We sell network storage to small offices and workshops whose equipment sits in shallow 19-inch cabinets.
We need a 1U short-depth rackmount network file server (NAS) with four hot-swap drive bays.

1. Volume: 15,000 a year.
2. Rack: EIA-310, one 44.45 mm unit, 482.6 mm across the flanges, holes 465.1 mm apart, 450 mm clear between posts. It must not touch a unit mounted directly below.
3. Depth from the posts' front face: at most 330 mm behind (without plugs) and 35 mm in front.
4. Mounting: from the front posts alone, or on our rail kit. The kit needs, on each side at half height, two 7.5 mm headed studs standing 2.9 mm proud, 61 and 223.5 mm behind the flanges' front face, and M4 threads at 191 and 262 mm.
5. Mass: at most 5 kg without drives, for one person to lift.
6. Drives: four 3.5-inch SATA (101.6 x 147 x 26.1 mm, 0.62 kg, 6 W) or 2.5-inch. Each is swapped from the front without tools while the rest run. Plugging may take 50 N; the hand should need no more than 25 N. A drive offered upside down or askew must do no harm.
7. Electronics: our 10 W processor (95 °C limit), one SODIMM, two M.2 2280 cards. At the rear, two RJ45, two SFP+ and four USB-A ports.
8. Mains: 100 to 240 V by a C13 lead.
9. Cooling: room air up to 40 °C, front to rear. Exhaust at most 15 K warmer, also with any one fan stopped. Drives below 60 °C.
10. Front: nine status lamps and a power button that survives a 50 N push.
11. Service: memory, cards and fans changed with a screwdriver.
12. Standards: IEC 62368-1, CISPR 32 class A.
13. Maker: a sheet-metal and plastics shop. It has no plating or paint line, so few pieces may go out for finishing, and no unscrewing moulds.

The designer's answer:

**What one rack unit leaves**

Four drives side by side take 406.4 mm of the 450 mm opening. Two rows of two would use 294 mm of the 330 mm depth for drives alone, and the rear pair could not be reached. So the drives go across the front and everything else goes behind.

The body is 430 mm wide and 43.3 mm high. The bay pitch is 106.6 mm: a 1.5 mm divider and a tray 104.4 mm wide with 0.35 mm of play a side. Inside the tray, screw dimples leave 101.8 mm for the drive.

In height, the floor takes 1.0 mm, runner ribs 0.8, the tray 0.8 and its dimples 0.5. The drive's lid is then at 29.2 mm and the bay roof's underside at 29.7. Above the 1 mm roof, 11.8 mm remain for lamps, button and air.

**Beating a 50 N plug with one hand**

A plain pull handle passes the full 50 N to the hand, twice the limit. A lever on each tray front solves this. Its pivot is 46.3 mm left of the bay's middle, and two claws and two heels work on posts cut in the wall beside it. The heels act at 7.7 mm at most and the hand at about 65 mm, so 50 x 7.7 / 65 = 6 N.

The heels meet the posts at 48 degrees. By 85 degrees they have moved the tray 4.8 mm, more than the 4.3 mm that the drive's tongue sits in its socket. Two lugs then stop the lever, which becomes the pull handle. Shut, the claws stand behind the posts and a sliding catch holds the lever's tip.

Each post is 2.25 x 1.5 mm and is loaded 1.5 mm from its root. With 25 N a claw, bending is 25 x 1.5 x 6 / (1.5 x 2.25²) = 30 MPa, which mild steel carries easily.

An all-plastic lever loses. A 1 mm claw with as little as 1.04 mm of grip would bear 24 MPa, about half the plastic's yield, and wear at every swap. The lever is therefore a 1.0 mm stainless core with a moulded face.

An upside-down tray with a 3.5-inch drive runs a side wall into a lance on a divider within the first 50 mm, far from the socket. The pan's rear tapers 2.5 mm a side, to find the bay when it comes in askew.

**Moving 70 W through a crowded front**

I budget 70 W of heat at full work. At 15 K, with room air at 40 °C, that needs 70 / (1.13 x 1005 x 15) = 4.1 l/s. There are 41.5 mm between floor and cover, so 40 mm is the largest common fan. With two fans, a stop leaves one, rated 4.7 l/s in free air, to draw through the whole front while its dead neighbour leaks. I use three: one behind the supply and two behind the processor's heat sink. I estimate 4.2 l/s with one stopped.

Only 0.5 mm lies between a drive's lid and the roof, so the roof has large windows that let air sweep the lids. Air enters through the slots in each lever face and the gaps round the trays.

**Mains and boards in the last 120 mm**

Between the bays' rear wall and the rear panel there are 120 mm. A common enclosed 1U supply is 150 mm long. Even at the full 330 mm depth, only 147 mm would remain behind the backplane bracket's foot. A 2 x 3 inch open-frame supply of 100 W fits, with a polycarbonate film sleeve that guards it and ducts its air.

Four drives starting together at 2 A would take 8 of its 8.3 A, so they start in turn.

The backplane sits on a bracket that also stops the trays, and lifts out after five floor screws. The main board carries the ports straight to the rear panel.

**A chassis that needs no paint**

Pan, roof, rear panel and cover are pre-galvanised steel from progressive dies, 1.0 mm thick and 0.8 for the cover. Painted steel would go out for finishing and insulate the earthing joints. Aluminium would save mass that the limit does not ask for, at a third of the stiffness. The dies ask for one thickness a piece, bend reliefs and holes clear of the bends. The pan's walls step in 1.1 mm, so that the cover's skirts lie within the width.

Side guides are flat blanks and dividers the same with lances; the bracket is blanked and bent once. Tray pans, at 60,000 a year, also earn a progressive die. Lever cores and the spring-steel shields are formed on a multi-slide.

The ears are separate 2 mm steel, eight times as stiff in bending as the 1 mm pan would be. One ear, turned over, fits both sides. Ears (nickel) and die-cast aluminium handles (paint) are the only pieces sent out for finishing.

**Plastics and bought parts**

Fascia, button, tray fronts and lever faces are flame-rated PC-ABS; the light guide is clear polycarbonate and the catch acetal. Most of their walls have 1 degree of draft, and slides form the cross features. Thread-forming screws avoid moulded threads. The button's shoulder lands on the steel rail after 0.3 mm, so a hard push bypasses the switch.

Supply, fans, inlet, lamps, cards, sockets, clinch nuts, standoffs, rivets and screws are bought.

**Order of assembly**

Standoffs, nuts and rail studs go into the pan first, then guides, dividers, roof and rear panel. Light guide and button are trapped by the snapped-on fascia; the front board is set against the button. Earth lead, sleeved supply and inlet follow, then main board, backplane on its bracket, fans and air guide. Ears and cover close the body. Trays are built on the bench and slid in.

**Check against the brief**

1. Volume: the processes suit it; tooling is not costed.
2. Rack: flanges met at 482.6 mm and holes at 465.1 mm; 435.8 mm over the rail studs, inside the 450 mm. Clearance below is missed on the ears alone, as item 4 shows.
3. Depth: met, 291.8 mm behind the posts' face and 28 mm in front.
4. Mounting: the rail interface is met, with 7.5 mm studs 2.9 mm proud at 61 and 223.5 mm and M4 threads at 191 and 262 mm. On rails I estimate 0.6 mm of floor sag, inside the 1.15 mm gap to a like unit. On the ears alone with four drives I estimate 1.5 mm of drop at the rear, so it can touch the unit below. Rails or a free space are needed there until the ears get thicker steel and longer legs, sized by a sag sum and measured with four drives; the legs must clear the rail kit. Each ear has two M3 screws 14.2 mm apart. With the 65 N weight at mid-depth, each carries 65 x 135 / 2 / 14.2 = 309 N, or 61 MPa in shear.
5. Mass: met, 6.65 - 4 x 0.62 = 4.17 kg.
6. Drives: both sizes fit. A loaded tray swaps without tools, but a new drive must first be screwed into its tray, so that need is missed. How a tray can hold both sizes without screws has to be worked out, and that hold has to be tested. An upside-down tray stops short of the socket; with a thin 2.5-inch drive it passes the lances, but its front meets the floor's edge 10 mm before. Askew, a tray has 0.35 mm of play a side, and the socket's funnel takes 0.9 mm. That the other drives run on is to be tested. Unplugging takes about 6 N at the hand; shutting adds spring and catch friction, to be tested. A latched tray keeps 0.3 mm of play.
7. Electronics: all ports, the memory and two M.2 cards are fitted. Processor temperature is to be tested.
8. Mains: met by the supply's 100 to 240 V rating and a C14 inlet. Nothing retains the cord; whether the buyer wants a clip has to be asked.
9. Cooling: to be tested. The estimates are 14.7 K of exhaust rise with one fan stopped and 56 °C at a drive with all running. Drive temperature with one stopped is still to be worked out. Flaps at the fans and vents in the backplane have to be worked out with the air test. The supply depends on one fan, so it has a thermal cut-out of its own. It must run on at full load in 40 °C air with that fan stopped, and the cut-out must trip before the supply overheats in its sleeve; both are to be tested. The flaps, the vents and the changes that items 4 and 6 call for are not in the model below yet. Items 2, 4, 6, 7, 9 and 12 all hold up its release.
10. Front: the lamps are met, nine on the front board behind the light guide's stems. The button is met: 50 N on 7.5 mm² is 7 MPa, against a yield of about 50.
11. Service: met, six cover screws, then four a fan and one a card; the memory unclips.
12. Standards: both to be tested. Spring fingers on the trays and pips on the roof's rail bridge the front radio seams. Sheet edges are not hemmed and could cut, so those that a hand can reach are coined in the tools or deburred after them.
13. Maker: met, two kinds of piece go out for finishing and no mould unscrews. Handle castings, heat sink, springs and boards are outside its trade and must be ordered in.

One more weak spot is the open lever. A 40 N knock at its tip puts 40 x 73 / 7.2 = 405 N on two plastic lugs of 4 mm² contact each, about 51 MPa, and dents them. That stays open: before release the lugs need more contact area, sized by this sum, or a steel stop. Neither is in the model yet.

design.py (build123d, millimetres) builds the pieces and their assembly, and ends with product, the parts list, where each made piece names the folder of its shop programs. Its other words: bodies: what moves as one, the first standing still; joins: how the copies of a body hold; joints: a tree, each at 0 in the pose drawn; after: joints that move first; holds_by: the pair that keeps a setting, or hand, or load; flexible: thin and springy; stops: copies that meet at the end of a range; followers: pushed along until they touch; springs: their two ends; cables: drawn only; order: each copy with the way it comes from, and how far; show: about six seconds of the product at work; stands: false if it is held, hung or bolted down; mounted: what a wall, door or bench holds; set: formed after fitting; comes_out: pulls right out; pushed: stays until it is moved on; bends: pressed aside as the other moves; yearly: how many are made in a year; spec: the ratings, loads, sizes and flows of such a product; tools: tool points with their payload. Part 1 of 2:

FILE: design.py
"""1U short-depth rack NAS with four hot-swap bays."""
from math import cos, radians, sin, sqrt, tan

from build123d import *


# Body
WIDTH, DEPTH, HEIGHT = 430, 292.1, 43.3
T, R = 1, 1  # chassis sheet and its inner bend radius
SIDE, MID_Z = WIDTH / 2, HEIGHT / 2
COVER_T, COVER_Y, SKIRT = 0.8, 7.2, 10
JOGGLE, JOGGLE_Z, JOGGLE_ANGLE, WALL_TOP = COVER_T + 0.3, 31.3, 30, 41.5
UPPER_WALL = SIDE - JOGGLE - T  # inner face of a wall above its joggle
COVER_LIP, LIP_X = 4.3, (12, 211)  # the cover's front and rear lips
PIP_D, PIP_H, PIP_X, PIP_Z = 1, 0.2, (35, 90, 140, 190), 39.6  # contacts of the front lip
BACK = DEPTH - COVER_T  # outer face of the rear panel
PANEL_Y = BACK - T
DIMPLE_D, DIMPLE_H, M3_HOLE = 5.2, 0.8, 3.2
SEAT_Z = HEIGHT - COVER_T - DIMPLE_H  # where the cover's dimples bear
FRONT_SCREWS = [(-207, 46), (0, 20), (207, 46)]
REAR_SCREWS = [(x, 284.3) for x in (-110, 0, 139)]
RAIL_STUD_Y, RAIL_HOLE_Y, STUD_HEAD = (61, 223.5), (191, 262), 5.4
CLINCH_D, CLINCH_NUT = 4.2, (6.3, 1.5)  # hole and body of the self-clinching parts
RIVET_HEAD, RIVET_HOLE, RIVET_CONE = 5, 3.1, 120
REAR_RIVET_Y, REAR_RIVET_Z = 285, (8.3, 27)
FLOOR_RIVET_X = (-135, 10, 175)
ROOF_RIVET_Y, ROOF_RIVET_Z = (66, 144), 37.3  # under the cover's skirts
COLLAR_H = 1

# Ears and handles: EIA-310 rack, 1U
RACK_WIDTH, RACK_HOLES, RACK_SLOT = 482.6, 465.1, (12, 6.6)
EAR_T, EAR_LEG, EAR_CORNER = 2, 19, 4
EAR_SCREW_Y, EAR_PITCH, CSK_D = 11, 14.2, 5.6
EAR_SCREW_Z = (MID_Z - EAR_PITCH, MID_Z)
HANDLE_X, HANDLE_W, HANDLE_REACH, HANDLE_R = 224.5, 8.5, 26, 17
HANDLE_LEG, HANDLE_BOW = 5.6, 6.5
GRIP_ANGLES = range(4, 45, 5)

# Drive cage
BAY, DIVIDER_T = 106.6, 1.5
BAYS = [(k - 1.5) * BAY for k in range(4)]
DIVIDERS = (-BAY, 0, BAY)
RUNNER_H, RUNNER_Y = 0.8, (3, 165)
RUNNERS = [(-205.5, 6), *((x, 12) for x in DIVIDERS), (205.5, 6)]  # place and width
DECK, ROOF_Z, ROOF_HALF = T + RUNNER_H, 29.7, UPPER_WALL - 0.3
RAIL_Y, ROOF_END, CAGE_Y = 6, 162.5, 169  # the roof's front rail and rear edge, and the backplane's bracket
TAB_Y, TAB_W = (40, 95, 150), 6  # staked tabs of the dividers
TAB_SLOT = (DIVIDER_T + 0.3, TAB_W + 0.2)
FOOT_SCREWS, FOOT_END, SMALL_HEAD = [(x, 176.5) for x in (-175, -106, 0, 106, 200)], 181.3, 5  # the bracket's foot
KEY, KEY_RISE, KEY_Z, KEYS = (6, 8), 8.5, 20, ((28, 1), (41, -1), (125, 1), (138, -1))  # lances of the dividers: place and side
POST_Y, NOTCH_END = (2, 4.25), 10.8  # the posts that a lever works on
ROOF_WINDOW, ROOF_WINDOW_Y, ROOF_BAR = (81, 139), 84.8, 12  # a bar over the last bay carries the front board

# Fascia
FASCIA_T, FASCIA_Z, FASCIA_HALF = 1.8, (30.3, 42.2), UPPER_WALL - 0.9  # its ends have room for shrinkage and warmth
LAMP_X, LAMP_Z, LAMP_D = [76.8 + 7.5 * k for k in range(9)], 36.3, 4.2
BUTTON_X, BUTTON_D, BUTTON_TRAVEL = 145, 4.6, 0.3
STEM_D, STEM_END, GUIDE_BAR = 2.6, 8.6, (FASCIA_T + 0.1, 2 * FASCIA_T)
SNAP_X, SNAP_W, SNAP_Z, BARB = (-200, -125, -50, 60, 175), 6, (38.1, 39.3), 0.55
PEG_X, SNAP_PLAY, RIB_X = (-208.5, 208.5), 0.15, [*(x + SNAP_W for x in SNAP_X), BUTTON_X + 5]
DRAFT = 1

# Tray, about the middle of its bay
TRAY_T, TRAY_HALF, TRAY_Y, TRAY_TOP = 0.8, 52.2, (6.5, CAGE_Y), KEY_Z - KEY[0] / 2 - 0.5  # its walls run under the lances
TRAY_DIMPLE_H, TRAY_Z, TRAY_STROKE = 0.5, 15.4, 175
PLANE_Y, SOCKET, SOCKET_LOCK = CAGE_Y + T + CLINCH_NUT[1], (42, 8.15, 5.6), (19.5, 1.6)  # SATA backplane receptacle; half spacing and hole of its board locks
DRIVE, DRIVE_END, TONGUE_ROOT = (101.6, 147, 26.1), PLANE_Y - 3.55, PLANE_Y - 8.45  # SFF-8301, 3.5 inch, as SATA mates it with a backplane
DRIVE_Z = DECK + TRAY_T + TRAY_DIMPLE_H
DRIVE_SCREW_Y, DRIVE_SCREW_Z, UNC6 = (DRIVE_END - 28.5, DRIVE_END - 130.1), DRIVE_Z + 6.35, 3.5
SMALL_DRIVE = [(15.88 + s * 30.86, DRIVE_END - y) for s in (-1, 1) for y in (14, 90.6)]  # SFF-8201, 2.5 inch
SATA_X, SATA_Z = 20.68, DRIVE_Z + 3.5  # SFF-8323
SOCKET_X = [x + SATA_X for x in BAYS]
FRONT_Y, BLOCK_END, BLOCK_HALF, WALL = -1, 15, 10.8, 1.6
BLOCK_SCREWS, SIDE_SCREW = [(-28, 11.2), (16, 11.2)], (17.9, DRIVE_SCREW_Z)  # from below and from both sides
BOSS_X, BOSS_END, BOSS_H, CORING_Y = (41.5, TRAY_HALF - TRAY_T - TRAY_DIMPLE_H), 20.7, 6.3, (8.5, 13.4)  # side bosses
FRAME_WALL, PAN_WALL_Y, PAN_LEAD = 2, (13.5, 158), (2.5, 6)
SHIELD_T, FINGER_X, FINGER_W = 0.2, range(-33, 20, 13), 6
PIVOT, BARREL_R, PIN_D, PIN_L = (-46.3, 5.5), 3.2, 2, 25
LEVER_X, LEVER_T, LEVER_HALF, CORE_HALF = (-42.7, 26.6), 1.8, 13.3, 12
CORE_Y = FRONT_Y + LEVER_T
SLOT, SLOT_X, SLOT_PITCH = (2.2, 1.1), -39.2, (3.26, 1.9)
LEVER_PEGS = [(SLOT_X + c * SLOT_PITCH[0], TRAY_Z + r * SLOT_PITCH[1]) for c in (0, 18) for r in (-2, 2)]
CLAW_R, CLAW_PLAY, LEVER_FREE, LEVER_OPEN = 7.7, 0.3, 48, 85  # the heels meet the posts at LEVER_FREE
HUB_R = (BAY - DIVIDER_T) / 2 + PIVOT[0] - 0.05  # between claw and heel the hub runs on the post's side, which keeps the claw out of the next bay
STOP_R, STOP_ANGLE = (5.2, 9.2), 40  # where the open lever's tails lie on their lugs
HOUSING_X, HOUSING_HALF, HOUSING_FLOOR = (27, 50.7), 12.7, 4.9
CATCH_X, CATCH_HALF, CATCH_Y, CATCH_TRAVEL = (27.3, 44.4), 9.9, 0.6, 2.5
BUMP, BUMP_X = (2, 1), 29.3
CATCH_BOSS, TROUGH_X, TROUGH_Z, LUG_W = (32.8, 11.2), (28.6, 43.8), 20.4, 2.1  # the lug goes in beside its slack spring
COIL_D, COIL_WIRE, COIL_Y = 3, 0.35, 6.6  # catch spring
COIL_X = (TROUGH_X[0] + 2 * LUG_W, TROUGH_X[1])
TORSION_R, TORSION_WIRE, TORSION_Z = 1.55, 0.5, (14.5, 22)  # lever spring
POCKET_R, POCKET_Z = 2.1, (TORSION_Z[0] - 0.6, TORSION_Z[1] + 0.6)
TORSION_LEGS, TORSION_LEAN = (6.5, 9.5), (4, 18)  # lengths and angles of the fixed and the moving leg

# Boards, ports, fans and supply
BOARD_T, MAIN_Z = 1.6, 6
MAIN_TOP = MAIN_Z + BOARD_T
MAIN_OUTLINE = [(-146, 190), (202, 190), (202, 267), (3, 267), (3, PANEL_Y - 0.8), (-146, PANEL_Y - 0.8)]
MAIN_SCREWS = [(-141, 195), (1, 195), (114, 195), (197, 195), (-141, 272), (-96, 262), (-2, 262), (114, 262), (197, 262)]
PLANE_X, PLANE_Z = (-170.5, 211.5), (2.6, 24.6)  # backplane
PLANE_SCREWS = [(x + s * 27, 8) for x in SOCKET_X for s in (-1, 1)] + [(x, 18) for x in SOCKET_X[1:3]]
LAMP_BOARD_X, LAMP_BOARD_Y, LAMP_BOARD_Z = (72, 165), (9.2, 32), ROOF_Z + 4
LAMP_SCREWS, LAMP_HOLE = [(DIVIDERS[2], 22), (BAYS[3], 22)], 3.7  # wide holes: the board is set so that its switch is just shut with the button on its stop
CLIP_X, CLIP_Y = 112, (55, 160)
MOUTH_Y = BACK + 0.2
USB_X, USB = (-128, -108), (14.4, 17, 15.4)
RJ45_X, RJ45 = (-84, -63), (16, 21.3, 13.5)
SFP_X, SFP, SFP_Y = (-36, -16), (14.5, 48.8, 9.45), BACK + 1.7
SFP_WALL, SFP_CARD_Z = 0.25, 2.75  # SFF-8432: the cage's sheet, and the middle of a module's card over the floor that it slides on
PORT_LEGS = [(USB_X, [(2.3, 6.57, 9.5), (2.3, 6.57, 15.2)]), (RJ45_X, [(3.25, 5.72, 10.9), (1.6, 7.75, 13.95)]), (SFP_X, [(1.55, 4.8, 41.1)])]  # hole, half spacing, behind the mouth
RESET_X = -141
CPU_AT, CPU, PAD_T = (69.5, 232), (23, 23, 2.4), 0.5
SINK_Z, SINK, SINK_BASE = MAIN_TOP + CPU[2] + PAD_T, (76, 45, 25), 3
FIN_T, FIN_PITCH, FINS = 1.4, 5, 12
FIN_HALF = (FIN_PITCH * (FINS - 1) + FIN_T) / 2
PUSH_PINS = [(CPU_AT[0] + s * 33.5, CPU_AT[1] + s * 15) for s in (-1, 1)]
PIN_SPRING = (5, 0.5, 8)  # outside, wire, fitted length
FILM_T = 0.4
MEMORY_AT, M2_HOLE_X, M2_Y = (156, 232), -91, (208, 231)  # DDR4 SODIMM and two M.2 2280
M2_PEG_X, M2_PEG_HALF = M2_HOLE_X + 78.25, 10  # locating pegs of an M.2 socket
M2_EDGE = M2_HOLE_X + 80  # contact edge of an M.2 card
MAIN_PLUG, PANEL_PLUG, PLANE_PLUG, LINK_X, LAMP_PLUG_X = (-138, 216), (84, 196), (-68, 12), 58, 122
FAN_PLUGS = [(-138, 256), (18, 261), (126, 261)]
FAN_X, FAN_Z, FAN, FAN_DEPTH, FAN_HOLES = (-167, 48.5, 90.5), 21.5, 40, 20, 32  # 40 mm fan seats: one behind the supply, two behind the heat sink
FAN_SCREWS = [(x + a * FAN_HOLES / 2, FAN_Z + b * FAN_HOLES / 2) for x in FAN_X for a in (-1, 1) for b in (-1, 1)]
GRILLE_RINGS, GRILLE_WEB = (((9.5, 13.4), 12), ((14.8, 18.8), 20)), 1.1  # radii and count of the holes
SUPPLY_AT, SUPPLY, SUPPLY_HOLES = (-175.5, 221), (50.8, 76.2, 25), (44.45, 69.85)  # 2 x 3 inch open frame
HEADER_Y, HEADER_H = 33.5, 11  # mains header at the rear end, 12 V header at the front end
SUPPLY_SCREWS = [(SUPPLY_AT[0] + a * SUPPLY_HOLES[0] / 2, SUPPLY_AT[1] + b * SUPPLY_HOLES[1] / 2) for a in (-1, 1) for b in (-1, 1)]
INLET_AT, INLET_HOLE, INLET_DEPTH = (-199.5, 20.6), (19.6, 27.4), 24  # IEC 60320 C14, upright
SLEEVE_X, SLEEVE_Y, SLEEVE_TOP, DRIVER_HOLE = (-208, -147.8), (FOOT_END + 0.5, PANEL_Y - FAN_DEPTH - 0.8), 37, 7.5  # film round the supply
EARTH_AT = (-154, 265)

CUT = Mode.SUBTRACT
BASE = (Align.CENTER, Align.CENTER, Align.MIN)
UP, DOWN, FORWARD, REARWARD, LEFT, RIGHT = (0, 0, 1), (0, 0, -1), (0, -1, 0), (0, 1, 0), (-1, 0, 0), (1, 0, 0)
SIDES = (-1, 1)


def facing(way, *points):
    return [Plane(point, z_dir=way) for point in points]


def on_walls(x, points, way=1):
    """Places on both side walls that face outward (way 1) or inward (-1)."""
    return [Plane((s * x, y, z), z_dir=(s * way, 0, 0)) for s in SIDES for y, z in points]


# Forms in the sheet: each place lies on the face that the form rises from or is sunk into
COVER_DIMPLES = facing(DOWN, *((x, y, HEIGHT - COVER_T) for x, y in FRONT_SCREWS + REAR_SCREWS))
STUD_SINKS = on_walls(SIDE - T, [(y, MID_Z) for y in RAIL_STUD_Y], -1)
RAIL_COLLARS = on_walls(SIDE - T, [(y, MID_Z) for y in RAIL_HOLE_Y], -1)
EAR_NUTS = on_walls(SIDE - T, [(EAR_SCREW_Y, z) for z in EAR_SCREW_Z], -1)
PANEL_NUTS = facing(DOWN, *((x, y, SEAT_Z - T) for x, y in REAR_SCREWS))
FAN_SINKS, FAN_HOLE = facing(REARWARD, *((x, BACK, z) for x, z in FAN_SCREWS)), 4.2
ROOF_RIVETS = on_walls(UPPER_WALL + T, [(y, ROOF_RIVET_Z) for y in ROOF_RIVET_Y])
PANEL_RIVETS = on_walls(SIDE, [(REAR_RIVET_Y, z) for z in REAR_RIVET_Z]) + facing(DOWN, *((x, REAR_RIVET_Y, 0) for x in FLOOR_RIVET_X))
EAR_SINKS = facing(RIGHT, *((SIDE + EAR_T, EAR_SCREW_Y, MID_Z + k * EAR_PITCH) for k in (-1, 0, 1)))
HANDLE_SINKS = facing(REARWARD, *((HANDLE_X, EAR_T, MID_Z + s * EAR_PITCH) for s in SIDES))
TRAY_DIMPLES = facing(UP, *((x, y, DECK + TRAY_T) for x, y in BLOCK_SCREWS + SMALL_DRIVE)) + on_walls(TRAY_HALF - TRAY_T, [SIDE_SCREW], -1)
DRIVE_DIMPLES = on_walls(TRAY_HALF - TRAY_T, [(y, DRIVE_SCREW_Z) for y in DRIVE_SCREW_Y], -1)
UNC6_HEAD, UNC6_HOLE, TRAY_HOLE = 6, 3.8, 3.4  # seats of countersunk 6-32 and M3 drive screws
RAIL_PIPS = facing(REARWARD, *((s * x, RAIL_Y + T, PIP_Z) for x in PIP_X for s in SIDES))
FOOT_SINKS, FOOT_HOLE = facing(DOWN, *FOOT_SCREWS), 3.6
BRACKET_NUTS = facing(REARWARD, *((x, CAGE_Y + T, z) for x, z in PLANE_SCREWS)) + facing(UP, *((x, y, 2 * T) for x, y in FOOT_SCREWS))
KEY_LANCES = [Plane((s * DIVIDER_T / 2, y, KEY_Z), (0, 0, s), (s, 0, 0)) for y, s in KEYS]


def across(y):
    """Sketch plane for (x, z); it faces the front."""
    return Plane.XZ.offset(-y)


def along(x):
    """Sketch plane for (y, z); it faces right."""
    return Plane.YZ.offset(x)


def level(z):
    return Plane.XY.offset(z)


def span(middle, size):
    return middle - size / 2, middle + size / 2


def block(x, y, z, mode=Mode.ADD):
    """A box between two values on each axis."""
    with Locations((min(x), min(y), min(z))):
        Box(abs(x[1] - x[0]), abs(y[1] - y[0]), abs(z[1] - z[0]), align=Align.MIN, mode=mode)


def drafted(x, y, z, mode=Mode.ADD):
    """A moulded box that narrows from y[0] to y[1]."""
    with BuildSketch(Plane((sum(x) / 2, y[0], sum(z) / 2), (1, 0, 0), (0, y[1] - y[0], 0))) as root:
        Rectangle(x[1] - x[0], z[1] - z[0])
    extrude(root.sketch, abs(y[1] - y[0]), taper=DRAFT, mode=mode)


def pegs(points, d, y, mode=Mode.ADD):
    """Moulded round pegs at (x, z) that narrow from y[0] to y[1]."""
    length = abs(y[1] - y[0])
    with Locations(facing((0, y[1] - y[0], 0), *((x, y[0], z) for x, z in points))):
        Cone(d / 2, d / 2 - length * tan(radians(DRAFT)), length, align=BASE, mode=mode)


def folded(plane, points, length, t=T, r=R):
    """Bent sheet from the corners of its middle line."""
    with BuildSketch(plane) as section:
        with BuildLine():
            FilletPolyline(points, radius=r + t / 2)
        trace(line_width=t)
    extrude(section.sketch, length, dir=plane.z_dir)


def windows(plane, points, size, reach, r=0.5):
    """Openings with round corners, cut to both sides of a plane."""
    with BuildSketch(plane) as outline, Locations(points):
        RectangleRounded(*size, r)
    extrude(outline.sketch, reach, both=True, mode=CUT)


def holes(places, d, reach):
    with Locations(places):
        Cylinder(d / 2, 2 * reach, mode=CUT)


def dimples(places, d, h, t, hole=0):
    with Locations(places):
        Cone(d / 2 + h, d / 2, h, align=BASE)
        with Locations((0, 0, -t)):
            Cone(d / 2 + h, d / 2, h, align=BASE, mode=CUT)
    if hole:
        holes(places, hole, h + t)


def screw_seats(places, head, hole):
    """Countersunk dimples of the tray, in which a head lies flush."""
    d = head - 2 * TRAY_DIMPLE_H
    dimples(places, d, TRAY_DIMPLE_H, TRAY_T)
    countersinks([p.offset(TRAY_DIMPLE_H - TRAY_T).reverse() for p in places], d, hole, TRAY_T)


def collars(places, d):
    with Locations(places):
        Cylinder((d + T) / 2, COLLAR_H, align=BASE)
    holes(places, d, COLLAR_H + T)


def countersinks(places, d, hole, t, cone=90):
    with Locations(places):
        CounterSinkHole(hole / 2, d / 2, t, cone)


def turned(*profile):
    """A round part from its half section (radius, z)."""
    with BuildSketch(Plane.XZ) as half:
        Polygon(*profile, align=None)
    revolve(half.sketch, Axis.Z)


# Chassis

def make_base_pan():
    x, rise = SIDE - T / 2, JOGGLE / tan(radians(JOGGLE_ANGLE))
    wall = [(x, T / 2), (x, JOGGLE_Z), (x - JOGGLE, JOGGLE_Z + rise), (x - JOGGLE, WALL_TOP)]
    with BuildPart() as pan:
        folded(across(BACK), [(-x, z) for x, z in reversed(wall)] + wall, BACK)
        for z, mode in ((DECK, Mode.ADD), (RUNNER_H, CUT)):
            with BuildSketch(level(z - RUNNER_H)):
                for x, w in RUNNERS:
                    with Locations((x, sum(RUNNER_Y) / 2)):
                        RectangleRounded(w + 2 * RUNNER_H, RUNNER_Y[1] - RUNNER_Y[0] + 2 * RUNNER_H, 2 + RUNNER_H)
            extrude(amount=RUNNER_H, taper=45, mode=mode)
        windows(level(T), [(x, y) for x in DIVIDERS for y in TAB_Y], TAB_SLOT, T, 0.3)
        countersinks(FOOT_SINKS, SMALL_HEAD, FOOT_HOLE, T)
        countersinks(STUD_SINKS, STUD_HEAD, CLINCH_D, T)
        collars(RAIL_COLLARS, 4)
        countersinks(ROOF_RIVETS + PANEL_RIVETS, RIVET_HEAD, RIVET_HOLE, T, RIVET_CONE)
        holes(facing(UP, *MAIN_SCREWS, *SUPPLY_SCREWS) + EAR_NUTS, CLINCH_D, T)
        holes(facing(UP, EARTH_AT), 4, T)
    return pan.part


def bay_wall():
    """Plate between two bays. Its front posts take the claws and heels of a lever, clear of the notches' round corners."""
    block(span(0, DIVIDER_T), (0, CAGE_Y - 2), (DECK, ROOF_Z))
    for a, b in ((-2, POST_Y[0]), (POST_Y[1], NOTCH_END)):
        windows(along(0), [((a + b) / 2, TRAY_Z + s * (CORE_HALF + 2)) for s in SIDES], (b - a, 8), DIVIDER_T, 1)


def make_divider(staked=True):
    with BuildPart() as divider:
        bay_wall()
        # The lances hold a tray down by its low walls, and stop one that is upside down
        for rise, mode in ((0, CUT), (KEY_RISE, Mode.ADD)):
            with Locations(KEY_LANCES), Locations(Location((0, -KEY[1] / 2, -DIVIDER_T / 2), (rise, 0, 0))):
                Box(*KEY, DIVIDER_T, align=(Align.CENTER, Align.MIN, Align.CENTER), mode=mode)
        for y in TAB_Y:
            for z, s in ((DECK, -1), (ROOF_Z, 1)):
                block(span(0, DIVIDER_T), span(y, TAB_W), (z, z + s * (T if staked else T + 0.7)))
                if staked:
                    block(span(0, DIVIDER_T + 0.9), span(y, TAB_W + 1.5), (z + s * T, z + s * (T + 0.35)))
    return divider.part


def make_side_guide():
    with BuildPart() as guide:
        bay_wall()
        room = CLINCH_NUT[0] + 0.5  # notches round the nuts of the ear
        windows(along(0), [(EAR_SCREW_Y, z + s * room) for s, z in zip(SIDES, EAR_SCREW_Z)], (room, 3 * room), DIVIDER_T, 3)
    return guide.part

def make_bay_roof():
    z, lip, rail = ROOF_Z + T / 2, HEIGHT - T / 2, RAIL_Y + T / 2
    x, tab_w = UPPER_WALL - T / 2, 20
    with BuildPart() as roof:
        folded(along(-ROOF_HALF), [(0, lip), (rail, lip), (rail, z), (ROOF_END, z)], 2 * ROOF_HALF)
        windows(level(z), [(s * ROOF_HALF, y) for s in SIDES for y in ROOF_RIVET_Y], (6, tab_w + 3), T)
        for s in SIDES:
            for y in ROOF_RIVET_Y:
                folded(across(y + tab_w / 2), [(s * (x - 4), z), (s * x, z), (s * x, WALL_TOP)], tab_w)
        holes(ROOF_RIVETS, RIVET_HOLE, 3 * T)
        # Air rises in front of each drive and sweeps its lid
        w, length = ROOF_WINDOW
        windows(level(z), [(b, ROOF_WINDOW_Y) for b in BAYS[:-1]], ROOF_WINDOW, T, 2)
        windows(level(z), [(BAYS[-1] + s * (w + ROOF_BAR) / 4, ROOF_WINDOW_Y) for s in SIDES], ((w - ROOF_BAR) / 2, length), T, 2)
        windows(level(z), [(d, y) for d in DIVIDERS for y in TAB_Y], TAB_SLOT, T, 0.3)
        holes(facing(UP, *((*p, z) for p in FRONT_SCREWS + LAMP_SCREWS)), CLINCH_D, T)
        # Front rail: light guide, button, fascia and the cover's contacts
        holes(facing(FORWARD, *((p, rail, LAMP_Z) for p in LAMP_X + [BUTTON_X])), STEM_D + 0.4, T)
        windows(across(rail), [(p, LAMP_Z) for p in PEG_X], (4.4, STEM_D + 0.2), T, 1)
        windows(across(rail), [(p, SNAP_Z[1] - 1.05) for p in SNAP_X], (SNAP_W + 2, 2.1), T)
        dimples(RAIL_PIPS, PIP_D, PIP_H, T)
    return roof.part


def make_backplane_bracket():
    """Rear wall of the bays and stop of the trays. It lifts out with the backplane"""
    y = CAGE_Y + T / 2
    with BuildPart() as bracket:
        folded(along(-ROOF_HALF), [(y, ROOF_Z), (y, 1.5 * T), (FOOT_END, 1.5 * T)], 2 * ROOF_HALF)
        with BuildSketch(across(CAGE_Y + T + R + 1.5)), Locations([(x, 0) for x in SOCKET_X]):
            RectangleRounded(SOCKET[0] + 1.2, 2 * SATA_Z + SOCKET[2] + 2.6, 0.5)
        extrude(amount=5, mode=CUT)
        windows(across(y), [(PLANE_PLUG[0] - 1.5, PLANE_PLUG[1] + 3)], (13, 10), T, 1)  # tails of the 12 V header
        holes(BRACKET_NUTS, CLINCH_D, T + 0.2)
    return bracket.part


def make_rear_panel():
    y, edge, top, flange = BACK - T / 2, SIDE - 2 * T - R, HEIGHT - 2 * COVER_T, REAR_RIVET_Y - 4.5
    lips = [(FAN_X[0] + FAN / 2 + 4, FAN_X[1] - FAN / 2 - 4), (FAN_X[2] + FAN / 2 + 4, edge - 3)]
    with BuildSketch() as grille:
        for radii, count in GRILLE_RINGS:
            side = [(r, r * tan(radians(180 / count)) - GRILLE_WEB / 2) for r in radii]
            with PolarLocations(0, count):
                Polygon(*((r, -w) for r, w in side), *reversed(side), align=None)
        fillet(grille.vertices(), 0.5)
    with BuildPart() as panel:
        block((-edge, edge), span(y, T), (T, top))
        for s in SIDES:
            folded(level(3.5), [(s * (edge - 1), y), (s * (SIDE - 1.5 * T), y), (s * (SIDE - 1.5 * T), flange)], 27)
        for x, nut in REAR_SCREWS:
            windows(across(y), [(x, top)], (14.4, 7), T)
            folded(along(x - 6), [(y, top - 4), (y, SEAT_Z - T / 2), (nut - 4.9, SEAT_Z - T / 2)], 12)
        for a, b in lips:
            windows(across(y), [((a + b) / 2, T)], (b - a + 2.4, 5.2), T)
            folded(along(a), [(y, 4), (y, 1.5 * T), (flange, 1.5 * T)], b - a)
        holes(PANEL_NUTS, CLINCH_D, T)
        countersinks(FAN_SINKS, CSK_D, FAN_HOLE, T)
        holes(PANEL_RIVETS, RIVET_HOLE, 3 * T)
        with BuildSketch(across(BACK)):
            with Locations([(x, FAN_Z) for x in FAN_X]):
                add(grille.sketch)
            with Locations((RESET_X, MAIN_TOP + 1)):
                Circle(1)
        extrude(amount=T, mode=CUT)
        for places, (w, _, h) in ((USB_X, USB), (RJ45_X, RJ45), (SFP_X, SFP)):
            windows(across(y), [(x, MAIN_TOP + h / 2) for x in places], (w + 0.8, h + 0.8), T)
        windows(across(y), [INLET_AT], INLET_HOLE, T)
    return panel.part


def make_cover():
    x, z, lip = SIDE - COVER_T / 2, HEIGHT - COVER_T / 2, LIP_X[1] - LIP_X[0]
    with BuildPart() as cover:
        folded(across(DEPTH), [(-x, HEIGHT - SKIRT), (-x, z), (x, z), (x, HEIGHT - SKIRT)], DEPTH - COVER_Y, COVER_T, COVER_T)
        for s in SIDES:
            # The skirts begin behind the ears
            block((s * (SIDE - 3 * COVER_T), s * SIDE), (0, EAR_LEG + 0.5), (0, HEIGHT), CUT)
            block((0, s * (SIDE - 0.4)), (COVER_Y, EAR_LEG - 0.7), span(z, COVER_T))
            # Lips lap the roof's rail and the rear panel
            for edge, way in ((COVER_Y, 1), (DEPTH, -1)):
                y = edge + way * COVER_T / 2
                windows(level(z), [(s * sum(LIP_X) / 2, edge)], (lip + 2, 5), COVER_T, 0.4)
                folded(along(min(s * a for a in LIP_X)), [(y + 3 * way, z), (y, z), (y, HEIGHT - COVER_LIP)], lip, COVER_T, COVER_T)
        windows(across(COVER_Y), [(p, SNAP_Z[1]) for p in SNAP_X], (SNAP_W + 3, 2), 2 * COVER_T)
        dimples(COVER_DIMPLES, DIMPLE_D, DIMPLE_H, COVER_T, M3_HOLE)
    return cover.part


def make_ear():
    """The right ear; turned over, it is the left one."""
    x, y = SIDE + EAR_T / 2, EAR_T / 2
    with BuildPart() as ear:
        folded(level(0), [(RACK_WIDTH / 2, y), (x, y), (x, EAR_LEG)], HEIGHT, EAR_T, 1)
        fillet(ear.edges().filter_by(Axis.Y).group_by(Axis.X)[-1], EAR_CORNER)
        fillet(ear.edges().filter_by(Axis.X).group_by(Axis.Y)[-1], EAR_T)
        with BuildSketch(across(EAR_T)), Locations((RACK_HOLES / 2, MID_Z)):
            SlotOverall(*RACK_SLOT)
        extrude(amount=EAR_T, mode=CUT)
        countersinks(EAR_SINKS + HANDLE_SINKS, CSK_D, M3_HOLE, EAR_T)
    return ear.part


def make_handle(tapped=True):
    bow, inner = HANDLE_R - HANDLE_REACH, HANDLE_R - HANDLE_LEG
    with BuildPart() as handle:
        with BuildSketch(along(0)):
            with Locations((bow + HANDLE_R, 0)):
                SlotCenterToCenter(2 * HANDLE_R, 2 * HANDLE_R)
            with Locations((HANDLE_BOW - HANDLE_REACH + inner + HANDLE_R / 2, 0)):
                SlotCenterToCenter(HANDLE_R, 2 * inner, mode=CUT)
        extrude(amount=HANDLE_W / 2, taper=1.5 * DRAFT)
        split(bisect_by=Plane.XZ)
        with Locations(facing(RIGHT, *((0, bow - HANDLE_R * sin(radians(a)), s * HANDLE_R * cos(radians(a))) for a in GRIP_ANGLES for s in SIDES))):
            Cone(0.4, 0.5, HANDLE_W / 2, align=BASE, mode=CUT)
        mirror(about=Plane.YZ)
        if tapped:
            holes(facing(FORWARD, *((0, 0, s * EAR_PITCH) for s in SIDES)), 3, 8)
    return handle.part


# Fascia

def make_fascia():
    back = RAIL_Y + T + SNAP_PLAY
    with BuildPart() as fascia:
        drafted((-FASCIA_HALF, FASCIA_HALF), (FASCIA_T, 0), FASCIA_Z)
        for x in SNAP_X:
            drafted(span(x, SNAP_W), (FASCIA_T, back + 2), SNAP_Z)
            with BuildSketch(along(x)):
                Polygon((back, SNAP_Z[1] - 0.5), (back + 2, SNAP_Z[1] - 0.5), (back + 2, SNAP_Z[1] - 0.2), (back + 0.3, SNAP_Z[1] + BARB), (back, SNAP_Z[1] + BARB), align=None)
            extrude(amount=SNAP_W / 2 - 0.2, both=True)
        for x in RIB_X:
            drafted(span(x, 1.25), (FASCIA_T, RAIL_Y), (32.5, SNAP_Z[0]))
        pegs([(x, LAMP_Z) for x in PEG_X], STEM_D + 0.1, (FASCIA_T, STEM_END))
        holes(facing(FORWARD, *((x, 0, LAMP_Z) for x in LAMP_X)), LAMP_D + 0.3, FASCIA_T)
        holes(facing(FORWARD, (BUTTON_X, 0, LAMP_Z)), BUTTON_D + 0.4, FASCIA_T)
    return fascia.part


def make_light_guide():
    bar, ends = GUIDE_BAR, [(x, LAMP_Z) for x in LAMP_X]
    with BuildPart() as guide:
        drafted((LAMP_X[0] - 3, LAMP_X[-1] + 3), bar, span(LAMP_Z, 5.6))
        pegs(ends, LAMP_D, (bar[0], 0))
        pegs(ends, STEM_D + 1.2, (bar[1], RAIL_Y - SNAP_PLAY))
        pegs(ends, STEM_D, (RAIL_Y - SNAP_PLAY, STEM_END))
    return guide.part


def make_button():
    """Flush with the fascia; its shoulder meets the roof's rail, which takes a hard push in place of the switch."""
    flange, shoulder = FASCIA_T + 1.2, RAIL_Y - BUTTON_TRAVEL
    with BuildPart() as button:
        pegs([(0, 0)], BUTTON_D, (FASCIA_T, 0))
        fillet(button.edges().sort_by(Axis.Y)[0], 0.5)
        pegs([(0, 0)], BUTTON_D + 1.8, (FASCIA_T, flange))
        pegs([(0, 0)], BUTTON_D - 0.2, (flange, shoulder))
        pegs([(0, 0)], STEM_D + 0.1, (shoulder, STEM_END))
    return button.part


# Tray

def make_tray_pan():
    x, z = TRAY_HALF - TRAY_T / 2, DECK + TRAY_T / 2
    (front, rear), (start, end), flat = TRAY_Y, PAN_WALL_Y, TRAY_HALF - 2 * TRAY_T
    # Behind the walls the floor tapers, to steer the tray into its bay
    side = [(flat, front), (flat, end + 1.2), (TRAY_HALF, end + 1.2), (TRAY_HALF, rear - PAN_LEAD[1]), (TRAY_HALF - PAN_LEAD[0], rear)]
    with BuildPart() as pan:
        folded(across(end), [(-x, TRAY_TOP), (-x, z), (x, z), (x, TRAY_TOP)], end - start, TRAY_T, TRAY_T)
        chamfer(pan.edges().filter_by(Axis.X).group_by(Axis.Z)[-1], 2)
        with BuildSketch(level(DECK)) as floor:
            Polygon(*side, *((-a, b) for a, b in reversed(side)), align=None)
            fillet(floor.vertices().group_by(Axis.Y)[0], 2)
        extrude(amount=TRAY_T)
        windows(level(z), [(a, y) for a in (-30, 16) for y in (46, 116)], (20, 48), TRAY_T, 4)
        screw_seats(TRAY_DIMPLES, CSK_D, TRAY_HOLE)
        screw_seats(DRIVE_DIMPLES, UNC6_HEAD, UNC6_HOLE)
    return pan.part


def stop_face(r):
    return PIVOT[0] + r * cos(radians(STOP_ANGLE)), PIVOT[1] + r * sin(radians(STOP_ANGLE))


def spring_pocket():
    """Room of the lever spring, open to the rear, with a slot for its moving leg"""
    px, py = PIVOT
    grow = (BLOCK_END - py) * tan(radians(DRAFT))
    left, top = px - POCKET_R - grow, POCKET_Z[1] + grow
    with BuildPart() as pocket:
        drafted((left, 2 * px - left), (BLOCK_END, py), (POCKET_Z[0] - grow, top))
        drafted((left, px + 5), (BLOCK_END, py - BARREL_R - 0.2), (top - 1.6, top))
        with Locations((px, py, POCKET_Z[0])):
            Cylinder(POCKET_R - 0.05, TORSION_Z[1] - POCKET_Z[0], align=BASE)
    return pocket.part


def make_tray_front():
    (px, py), pocket = PIVOT, spring_pocket()
    low, high = z = span(TRAY_Z, 2 * BLOCK_HALF)
    floor, flare = HOUSING_FLOOR + WALL, BARREL_R + (BLOCK_END - py) * tan(radians(DRAFT))
    bars = [px + BARREL_R - 0.4, *(x for x, _ in BLOCK_SCREWS), HOUSING_X[0] + 0.9]
    with BuildPart() as front:
        # Grille frame with two screw bosses
        block((px, HOUSING_X[0] + 1), (py, BLOCK_END), z)
        for a, b in zip(bars, bars[1:]):
            drafted((a + 0.9, b - 0.9), (py, BLOCK_END), (low + FRAME_WALL, high - FRAME_WALL), CUT)
        for x, y in BLOCK_SCREWS:
            drafted(span(x, 6), (BLOCK_END, y - 3), (low + 0.2, 13))
        with Locations([(x, y, DRIVE_Z + SHIELD_T) for x, y in BLOCK_SCREWS]):
            Cylinder(2.7, 1.5, align=BASE)
            Cone(1.25, 1.15, 8.2, align=BASE, mode=CUT)
        # Hinge barrel: it bears the pin above and below the spring's pocket, and two lugs stop the lever
        with BuildSketch(level(low)):
            with Locations(PIVOT):
                Circle(BARREL_R)
            Polygon((px - BARREL_R, py), (px + BARREL_R, py), (px + flare, BLOCK_END), (px - flare, BLOCK_END), align=None)
        extrude(amount=2 * BLOCK_HALF)
        block((-BOSS_X[1], px), (BLOCK_END - WALL, BLOCK_END), z)
        near, far = stop_face(STOP_R[0]), stop_face(STOP_R[1] + 0.3)
        with BuildSketch(level(low - 1.3), level(high)):
            Polygon(near, (px + 10, near[1]), (px + 10, far[1]), far, align=None)
        extrude(amount=1.3)
        add(pocket, mode=CUT)
        holes(facing(UP, (px, py, TRAY_Z)), PIN_D - 0.01, BLOCK_HALF)
        # Housing of the catch
        drafted(HOUSING_X, (BLOCK_END, FRONT_Y), span(TRAY_Z, 2 * HOUSING_HALF))
        drafted((HOUSING_X[0] - 0.5, HOUSING_X[1] - 2), (FRONT_Y, HOUSING_FLOOR), span(TRAY_Z, 2 * CATCH_HALF + 0.6), CUT)
        drafted((HOUSING_X[0] + WALL, HOUSING_X[1] - WALL), (BLOCK_END, floor), span(TRAY_Z, 2 * HOUSING_HALF - 2 * WALL), CUT)
        drafted((HOUSING_X[0] + 0.5, TROUGH_X[1] + 1.3), (floor, floor + 3.1), span(TROUGH_Z, COIL_D + 3))
        drafted(TROUGH_X, (HOUSING_FLOOR, COIL_Y + COIL_D / 2 + 0.2), span(TROUGH_Z, COIL_D + 0.4), CUT)
        with BuildSketch(across(floor)), Locations((CATCH_BOSS[0] + CATCH_TRAVEL / 2, CATCH_BOSS[1])):
            SlotOverall(4.5 + CATCH_TRAVEL, 4.8)
        extrude(amount=WALL, mode=CUT)
        # Bosses for the screws through the pan's walls
        drafted((BOSS_X[0] - 0.15, HOUSING_X[1] - 0.7), (floor, BLOCK_END), span(SIDE_SCREW[1], BOSS_H + 0.3))
        for s in SIDES:
            drafted(sorted(s * x for x in BOSS_X), (BLOCK_END, BOSS_END), span(SIDE_SCREW[1], BOSS_H))
            block((s * 44.5, s * TRAY_HALF), CORING_Y, span(SIDE_SCREW[1], 3), CUT)
        with Locations(on_walls(BOSS_X[1], [SIDE_SCREW], -1)):
            Cone(1.25, 1.15, 8.2, align=BASE, mode=CUT)
    return front.part


def make_shield():
    y, foot, top = BLOCK_END + SHIELD_T / 2, DRIVE_Z + SHIELD_T / 2, TRAY_Z + BLOCK_HALF
    half = TRAY_HALF - TRAY_T - 0.3
    edges = [-half, *(x + s * FINGER_W / 2 for x in FINGER_X for s in SIDES), half]
    with BuildPart() as shield:
        # The earthing fingers are drawn into the roof that they wipe
        folded(along(-half), [(8, foot), (y, foot), (y, top + 1), (9.8, ROOF_Z + 0.45), (8.3, ROOF_Z - 0.3)], 2 * half, SHIELD_T, 4 * SHIELD_T)
        for gap in zip(edges[::2], edges[1::2]):
            block(gap, (0, y + 1), (top, HEIGHT), CUT)
        for end, inner in ((-half, edges[1]), (half, edges[-2])):
            block((end, inner), (0, y + 1), (0, foot + 1.4), CUT)
            block((end, inner + end / half), span(y, SHIELD_T), (top, ROOF_Z - 0.8))
        for s in SIDES:
            block((s * (BOSS_X[0] - 0.25), s * half), (0, y + 1), (0, SIDE_SCREW[1] + BOSS_H / 2 + 0.5), CUT)
        holes(facing(UP, *((*p, foot) for p in BLOCK_SCREWS)), M3_HOLE, SHIELD_T)
        with BuildSketch(across(y + 1)), Locations((-7, TRAY_Z)), GridLocations(5.2, 5, 13, 4):
            Circle(2.1)
        extrude(amount=2, mode=CUT)
    return shield.part


def from_pivot(left, back, turn=0):
    """A point of the shut lever that lies so far left of and behind the pivot when it is open by turn."""
    c, s = cos(radians(turn)), sin(radians(turn))
    return PIVOT[0] - left * c - back * s, PIVOT[1] - left * s + back * c

def make_lever_core():
    y, root, tip = CORE_Y + T / 2, LEVER_X[0] + 0.5, LEVER_X[1] - 0.3
    low, high = span(TRAY_Z, 2 * CORE_HALF - T)
    front, rear = POST_Y[0] - PIVOT[1], POST_Y[1] - PIVOT[1] + CLAW_PLAY
    claw_tip, heel_tip = (sqrt(CLAW_R ** 2 - back ** 2) for back in (rear, front))
    claw = [from_pivot(0, rear), from_pivot(claw_tip, rear), from_pivot(CLAW_R, 0, -10), from_pivot(5.5, 4), from_pivot(5.4, 7.2),
            *(from_pivot(-r, 0, LEVER_OPEN + STOP_ANGLE) for r in (STOP_R[1], 2))]
    heel = [from_pivot(*p, LEVER_FREE) for p in ((2, -0.5), (5, front), (heel_tip, front), (5.7, front - 1.5), (-0.5, front + 0.7))]
    with BuildPart() as core:
        folded(along(root), [(7.5, low), (y, low), (y, high), (7.5, high)], tip - 2 - root)
        folded(level(TRAY_Z - 7), [(tip - 3, y), (tip - T / 2, y), (tip - T / 2, HOUSING_FLOOR + 2.5)], 14)
        with BuildSketch(level(low - T / 2), level(high - T / 2)):
            with Locations(PIVOT):
                Circle(HUB_R)
            Polygon(PIVOT, *(from_pivot(2 * HUB_R, 0, a) for a in (0, LEVER_FREE + 38)), align=None, mode=Mode.INTERSECT)
            with Locations(PIVOT):
                Circle(3)
            Polygon((PIVOT[0], CORE_Y + T + R + 1), (root, CORE_Y + T + R + 1), (root + 7, 7.5), (root + 1, 7.5), (root - 2, 9.5), (PIVOT[0] - 3, 9.5), align=None)
            Polygon(*reversed(claw), align=None)
            Polygon(*heel, align=None)
            with Locations(PIVOT):
                Circle(PIN_D / 2 + 0.075, mode=CUT)
        extrude(amount=T)
        windows(across(y), [(-9.8, TRAY_Z)], (52, 16), T, 1)
        block((tip - 3.5, tip), (CORE_Y, HOUSING_FLOOR), span(TRAY_Z, 7), CUT)
        holes(facing(FORWARD, *((x, y, z) for x, z in LEVER_PEGS)), 2.2, T)
    return core.part


def make_lever_face(staked=True):
    slots = [(SLOT_X + c * SLOT_PITCH[0], TRAY_Z + r * SLOT_PITCH[1]) for c in range(20) for r in range(-5, 6) if (c + r) % 2]
    with BuildPart() as face:
        drafted(LEVER_X, (CORE_Y, FRONT_Y), span(TRAY_Z, 2 * LEVER_HALF))
        chamfer(face.faces().sort_by(Axis.Y)[0].edges(), 0.3)
        for s in SIDES:
            drafted(LEVER_X, (CORE_Y, CORE_Y + 3), span(TRAY_Z + s * (LEVER_HALF - 0.6), 1.2))
        with BuildSketch(across(CORE_Y)), Locations(slots):
            Rectangle(*SLOT)
        extrude(amount=LEVER_T, mode=CUT)
        pegs(LEVER_PEGS, 2, (CORE_Y, CORE_Y + T + (0 if staked else 2.1)))
        if staked:
            pegs(LEVER_PEGS, 3.2, (CORE_Y + T, CORE_Y + T + 0.75))
    return face.part


def make_catch():
    left, right = CATCH_X
    back, inner = HOUSING_FLOOR - 0.1, CATCH_Y + WALL
    bumps = [(BUMP_X + c * SLOT_PITCH[0], TRAY_Z + r * SLOT_PITCH[1]) for c in range(4) for r in range(-4, 5) if (c + r) % 2 == 0]
    with BuildPart() as catch:
        drafted(CATCH_X, (back, CATCH_Y), span(TRAY_Z, 2 * CATCH_HALF))
        for z in ((TRAY_Z - CATCH_HALF + 1.3, TROUGH_Z - 0.6), (TROUGH_Z + 0.6, TRAY_Z + CATCH_HALF - 1.3)):
            drafted((left + 1.3, right - 1.3), (back, inner), z, CUT)
        with BuildSketch(level(TRAY_Z)):  # thumb ridge
            Polygon((right - 4, CATCH_Y), (right - 1.7, FRONT_Y), (right - 0.3, FRONT_Y), (right - 0.1, CATCH_Y), align=None)
        extrude(amount=CATCH_HALF - 0.1, both=True)
        with BuildSketch(across(CATCH_Y)), Locations(bumps):
            Rectangle(*BUMP)
        extrude(amount=0.4, taper=15)
        with BuildSketch(level(TRAY_Z)):  # nose with its ramp
            Polygon((left + 1, 1.4), (left + 1, back), (left - 2.5, back), (left - 2.5, back - 0.6), (left - 0.3, 1.4), align=None)
        extrude(amount=3, both=True)
        drafted((COIL_X[0] - LUG_W, COIL_X[0]), (inner, COIL_Y + COIL_D / 2 - 0.1), span(TROUGH_Z, COIL_D - 0.2))
        pegs([CATCH_BOSS], 4.5, (inner, HOUSING_FLOOR + WALL + 0.15))
        pegs([CATCH_BOSS], 1.8, (HOUSING_FLOOR + WALL + 0.15, inner - 0.6), CUT)
    return catch.part


def make_lever_spring():
    with BuildPart() as spring:
        with BuildSketch(level(TORSION_Z[0] - TORSION_WIRE / 2)):
            Circle(TORSION_R + TORSION_WIRE / 2)
            Circle(TORSION_R - TORSION_WIRE / 2, mode=CUT)
        extrude(amount=TORSION_Z[1] - TORSION_Z[0] + TORSION_WIRE)
        for (root, way), length in zip(torsion_legs(), TORSION_LEGS):
            with Locations(facing(way, root)):
                Cylinder(TORSION_WIRE / 2 - 0.01, length, align=BASE)
    return spring.part


def torsion_legs():
    """Root and direction of the fixed and of the moving leg."""
    a, b = map(radians, TORSION_LEAN)
    return [(Vector(-TORSION_R * cos(a), -TORSION_R * sin(a), TORSION_Z[0]), Vector(-sin(a), cos(a), 0)),
            (Vector(-TORSION_R * sin(b), -TORSION_R * cos(b), TORSION_Z[1]), Vector(cos(b), -sin(b), 0))]


def tube(d, bore, length):
    with BuildPart() as part:
        Cylinder(d / 2, length, align=BASE)
        Hole(bore / 2)
    return part.part


def make_catch_spring():
    return tube(COIL_D, COIL_D - 2 * COIL_WIRE, COIL_X[1] - COIL_X[0])


# Boards and cooling

def board(outline, *drills):
    """drills: (diameter, places)."""
    with BuildPart() as bare:
        with BuildSketch() as plan:
            Polygon(*outline, align=None)
            fillet(plan.vertices(), 1)
            for d, places in drills:
                with Locations(places):
                    Circle(d / 2, mode=CUT)
        extrude(amount=BOARD_T)
    return bare.part


def corners(x, y):
    return [(x[0], y[0]), (x[1], y[0]), (x[1], y[1]), (x[0], y[1])]


def make_main_board():
    legs = [(d, [(x + s * half, MOUTH_Y - back) for x in ports for s in SIDES]) for ports, pairs in PORT_LEGS for d, half, back in pairs]
    socket_pegs = [(MEMORY_AT[0] + 34.4, MEMORY_AT[1] + 0.9), *((M2_PEG_X, y - M2_PEG_HALF) for y in M2_Y)]
    return board(MAIN_OUTLINE, (M3_HOLE, MAIN_SCREWS + PUSH_PINS), *legs, (2.2, [(M2_HOLE_X, y) for y in M2_Y]), (1.6, socket_pegs))


def make_backplane():
    """Seen from the rear."""
    return board(corners((-PLANE_X[1], -PLANE_X[0]), PLANE_Z), (M3_HOLE, [(-x, z) for x, z in PLANE_SCREWS]),
                 (SOCKET_LOCK[1], [(s * SOCKET_LOCK[0] - x, SATA_Z) for x in SOCKET_X for s in SIDES]))


def make_front_board():
    return board(corners(LAMP_BOARD_X, LAMP_BOARD_Y), (LAMP_HOLE, LAMP_SCREWS))


def sink_section():
    with BuildSketch() as section:
        Rectangle(SINK[0], SINK_BASE, align=(Align.CENTER, Align.MIN))
        with GridLocations(FIN_PITCH, 0, FINS, 1):
            Rectangle(FIN_T, SINK[2], align=(Align.CENTER, Align.MIN))
    return section.sketch


def make_heat_sink():
    with BuildPart() as sink:
        with BuildSketch(across(0)):
            add(sink_section())
        extrude(amount=SINK[1] / 2, both=True)
        holes(facing(UP, *((x - CPU_AT[0], y - CPU_AT[1]) for x, y in PUSH_PINS)), M3_HOLE, SINK_BASE)
    return sink.part


def make_thermal_pad():
    with BuildPart() as pad:
        with BuildSketch():
            RectangleRounded(CPU[0] - 2, CPU[1] - 2, 1)
        extrude(amount=PAD_T)
    return pad.part


def make_air_guide():
    """Film duct from the heat sink to the two fans behind it."""
    x, top, end = FIN_HALF + FILM_T / 2, SINK[2] + 1.5, PANEL_Y - FAN_DEPTH - 1 - CPU_AT[1]
    with BuildPart() as guide:
        folded(across(end), [(-x, SINK_BASE), (-x, top), (x, top), (x, SINK_BASE)], end + SINK[1] / 2, FILM_T, 1)
    return guide.part


def make_insulator():
    """Film sleeve: it guards the supply and the inlet's tabs, and leads air over them to their fan."""
    (left, right), (front, rear), floor, top = SLEEVE_X, SLEEVE_Y, T + FILM_T / 2, SLEEVE_TOP - FILM_T / 2
    with BuildPart() as film:
        folded(across(rear), [(right - 1, floor), (left, floor), (left, top), (right, top), (right, T)], rear - front, FILM_T, 1)
        block((left - 1, right - 0.5), (EARTH_AT[1] - 4.7, rear), (0, 4), CUT)
        block((left + 2, FAN_X[0] - FAN / 2 - 1), (rear, PANEL_Y - 1), span(top, FILM_T))
        holes(facing(UP, *((*p, floor) for p in SUPPLY_SCREWS)), CLINCH_D + 0.6, FILM_T)
        holes(facing(UP, *((*p, top) for p in SUPPLY_SCREWS)), DRIVER_HOLE, FILM_T)
    return film.part


# Bought parts, by their outer and mating sizes

def screw(d, length, head_d, head_h, head="flat"):
    r, rim = d / 2, head_d / 2
    top = {"flat": [(r, 0), (rim, 0), (rim, head_h), (0, head_h)],
           "pan": [(r, 0), (rim, 0), (rim, 0.45 * head_h), (0.6 * rim, head_h), (0, head_h)],
           "countersunk": [(r, r - rim), (rim, 0), (0, 0)]}[head]
    with BuildPart() as part:
        turned((0, -length), (0.77 * r, -length), (r, 0.23 * r - length), *top)
        with Locations((0, 0, top[-1][1])), PolarLocations(0, 2, angular_range=180):
            Box(0.9 * d, 0.2 * d, 0.6 * d if head != "flat" else 1.2, mode=CUT)
    return part.part


def round_part(*profile):
    with BuildPart() as part:
        turned(*profile)
    return part.part


def make_rivet():
    r, sunk = RIVET_HOLE / 2, (RIVET_HEAD - RIVET_HOLE) / 2 / tan(radians(RIVET_CONE / 2))
    return round_part((0, -0.4), (0.8, -0.4), (0.8, 0), (RIVET_HEAD / 2, 0), (r, -sunk), (r, -2 * T), (2.2, -2 * T), (2.2, -3), (1.2, -3.8), (0, -3.8))


def make_nut():
    with BuildPart() as nut:
        with BuildSketch():
            RegularPolygon(3.5, 6, major_radius=False)
            Circle(2, mode=CUT)
        extrude(amount=3.2)
    return nut.part


def make_ring_terminal():
    with BuildPart() as terminal:
        Cylinder(4, 0.8, align=BASE)
        block((-13, -3), span(0, 3.6), (0, 0.8))
        block((-13, -7), span(0, 3.6), (0, 3.4))
        Hole(2.15)
    return terminal.part


def make_drive():
    w, length, h = DRIVE
    with BuildPart() as drive:
        block(span(0, w), (DRIVE_END - length, DRIVE_END), (DRIVE_Z, DRIVE_Z + h))
        block(span(SATA_X, 42.7), (TONGUE_ROOT, DRIVE_END), (DRIVE_Z, SATA_Z + 3.1), CUT)
        block(span(SATA_X, 33.4), (TONGUE_ROOT, DRIVE_END - 0.3), span(SATA_Z, 1.25))
        holes(DRIVE_DIMPLES, UNC6, 6)
    return drive.part


def make_sata_socket():
    """SATA 22-pin receptacle with a tapered nose, a funnel to its slot and two soldered board locks."""
    w, length, h = SOCKET
    nose = PLANE_Y - length
    with BuildPart() as socket:
        block(span(0, w), (nose, PLANE_Y), span(SATA_Z, h))
        chamfer(socket.faces().sort_by(Axis.Y)[0].edges(), 0.9)
        block(span(0, 34), (nose, DRIVE_END + 0.4), span(SATA_Z, 1.45), CUT)
        chamfer(socket.faces().sort_by(Axis.Y)[0].inner_wires()[0].edges(), 0.9)
        pegs([(s * SOCKET_LOCK[0], SATA_Z) for s in SIDES], SOCKET_LOCK[1] - 0.1, (PLANE_Y, PLANE_Y + BOARD_T + 1))
    return socket.part


def port(size):
    """Shell of a rear port: its mouth at y = 0, the board at z = 0."""
    block(span(0, size[0]), (-size[1], 0), (0, size[2]))


def make_usb_port():
    with BuildPart() as usb:
        port(USB)
        for z in (3.6, 12.1):  # USB Standard-A
            block(span(0, 12.5), (-9, 0), span(z, 5.1), CUT)
            block(span(0, 11.1), (-9, -0.5), (z + 0.1, z + 1.9))
    return usb.part


def make_rj45_jack():
    with BuildPart() as jack:  # IEC 60603-7, latch down
        port(RJ45)
        block(span(0, 11.9), (-11, 0), (4.6, 11.4), CUT)
        block(span(0, 6.3), (-11, 0), (3, 4.6), CUT)
        block(span(0, 6.3), (-11, -2.4), (1.2, 3), CUT)
        block(span(0, 4.06), (-2.4, 0), (1.2, 3), CUT)
    return jack.part


def make_sfp_cage():
    with BuildPart() as cage:  # SFF-8432, with its connector
        port(SFP)
        block(span(0, 14), (SFP_WALL - SFP[1], 0), (SFP_WALL, SFP[2] - SFP_WALL), CUT)
        block(span(0, 11.2), (-47.6, -38.4), (0, 5.4))
        block(span(0, 9.4), (-44.4, -38.4), span(SFP_WALL + SFP_CARD_Z, 1.3), CUT)
    return cage.part


def make_memory_socket():
    with BuildPart() as socket:  # JEDEC DDR4 SODIMM, 260 contacts
        block(span(0, 75), (-2, 4), (0, 4))
        for s in SIDES:
            block((s * 33.8, s * 37.5), (-20, -2), (0, 4))
        block(span(0, 69.6), (-20, 2), (1.9, 3.1), CUT)
        with Locations([(s * 36, -16, 1.9) for s in SIDES]):
            Cylinder(1.7, 1.2, align=BASE)
    return socket.part


def make_memory():
    with BuildPart() as module:
        block(span(0, 69.6), (-28, 2), (1.9, 3.1))
        holes(facing(UP, *((s * 36, -16) for s in SIDES)), 3.5, 4)
        with Locations((0, -15, 3.1)), GridLocations(15, 0, 4, 1):
            Box(9, 13, 1.1, align=BASE)
    return module.part


def make_card_socket():
    """M.2 socket; the card's contact edge is x = 0."""
    with BuildPart() as socket:
        block((-3.6, 3), span(0, 22), (0, 4.2))
        block((-3.6, 0.1), span(0, 20), (2.4, 3.4), CUT)
        with Locations((M2_PEG_X - M2_EDGE, -M2_PEG_HALF, -1)):
            Cylinder(0.75, 1, align=BASE)
    return socket.part


def make_card():
    with BuildPart() as card:  # M.2 2280
        block((-80, -4), span(0, 22), (2.5, 3.3))
        block((-4, 0), span(0, 19.8), (2.5, 3.3))
        holes(facing(UP, (-80, 0, 2.5)), 3.5, 1)
        with Locations((-45, 0, 3.3)), GridLocations(20, 0, 3, 1):
            Box(14, 16, 1.2, align=BASE)
    return card.part


def make_processor():
    with BuildPart() as chip:
        Box(*CPU, align=BASE)
    return chip.part
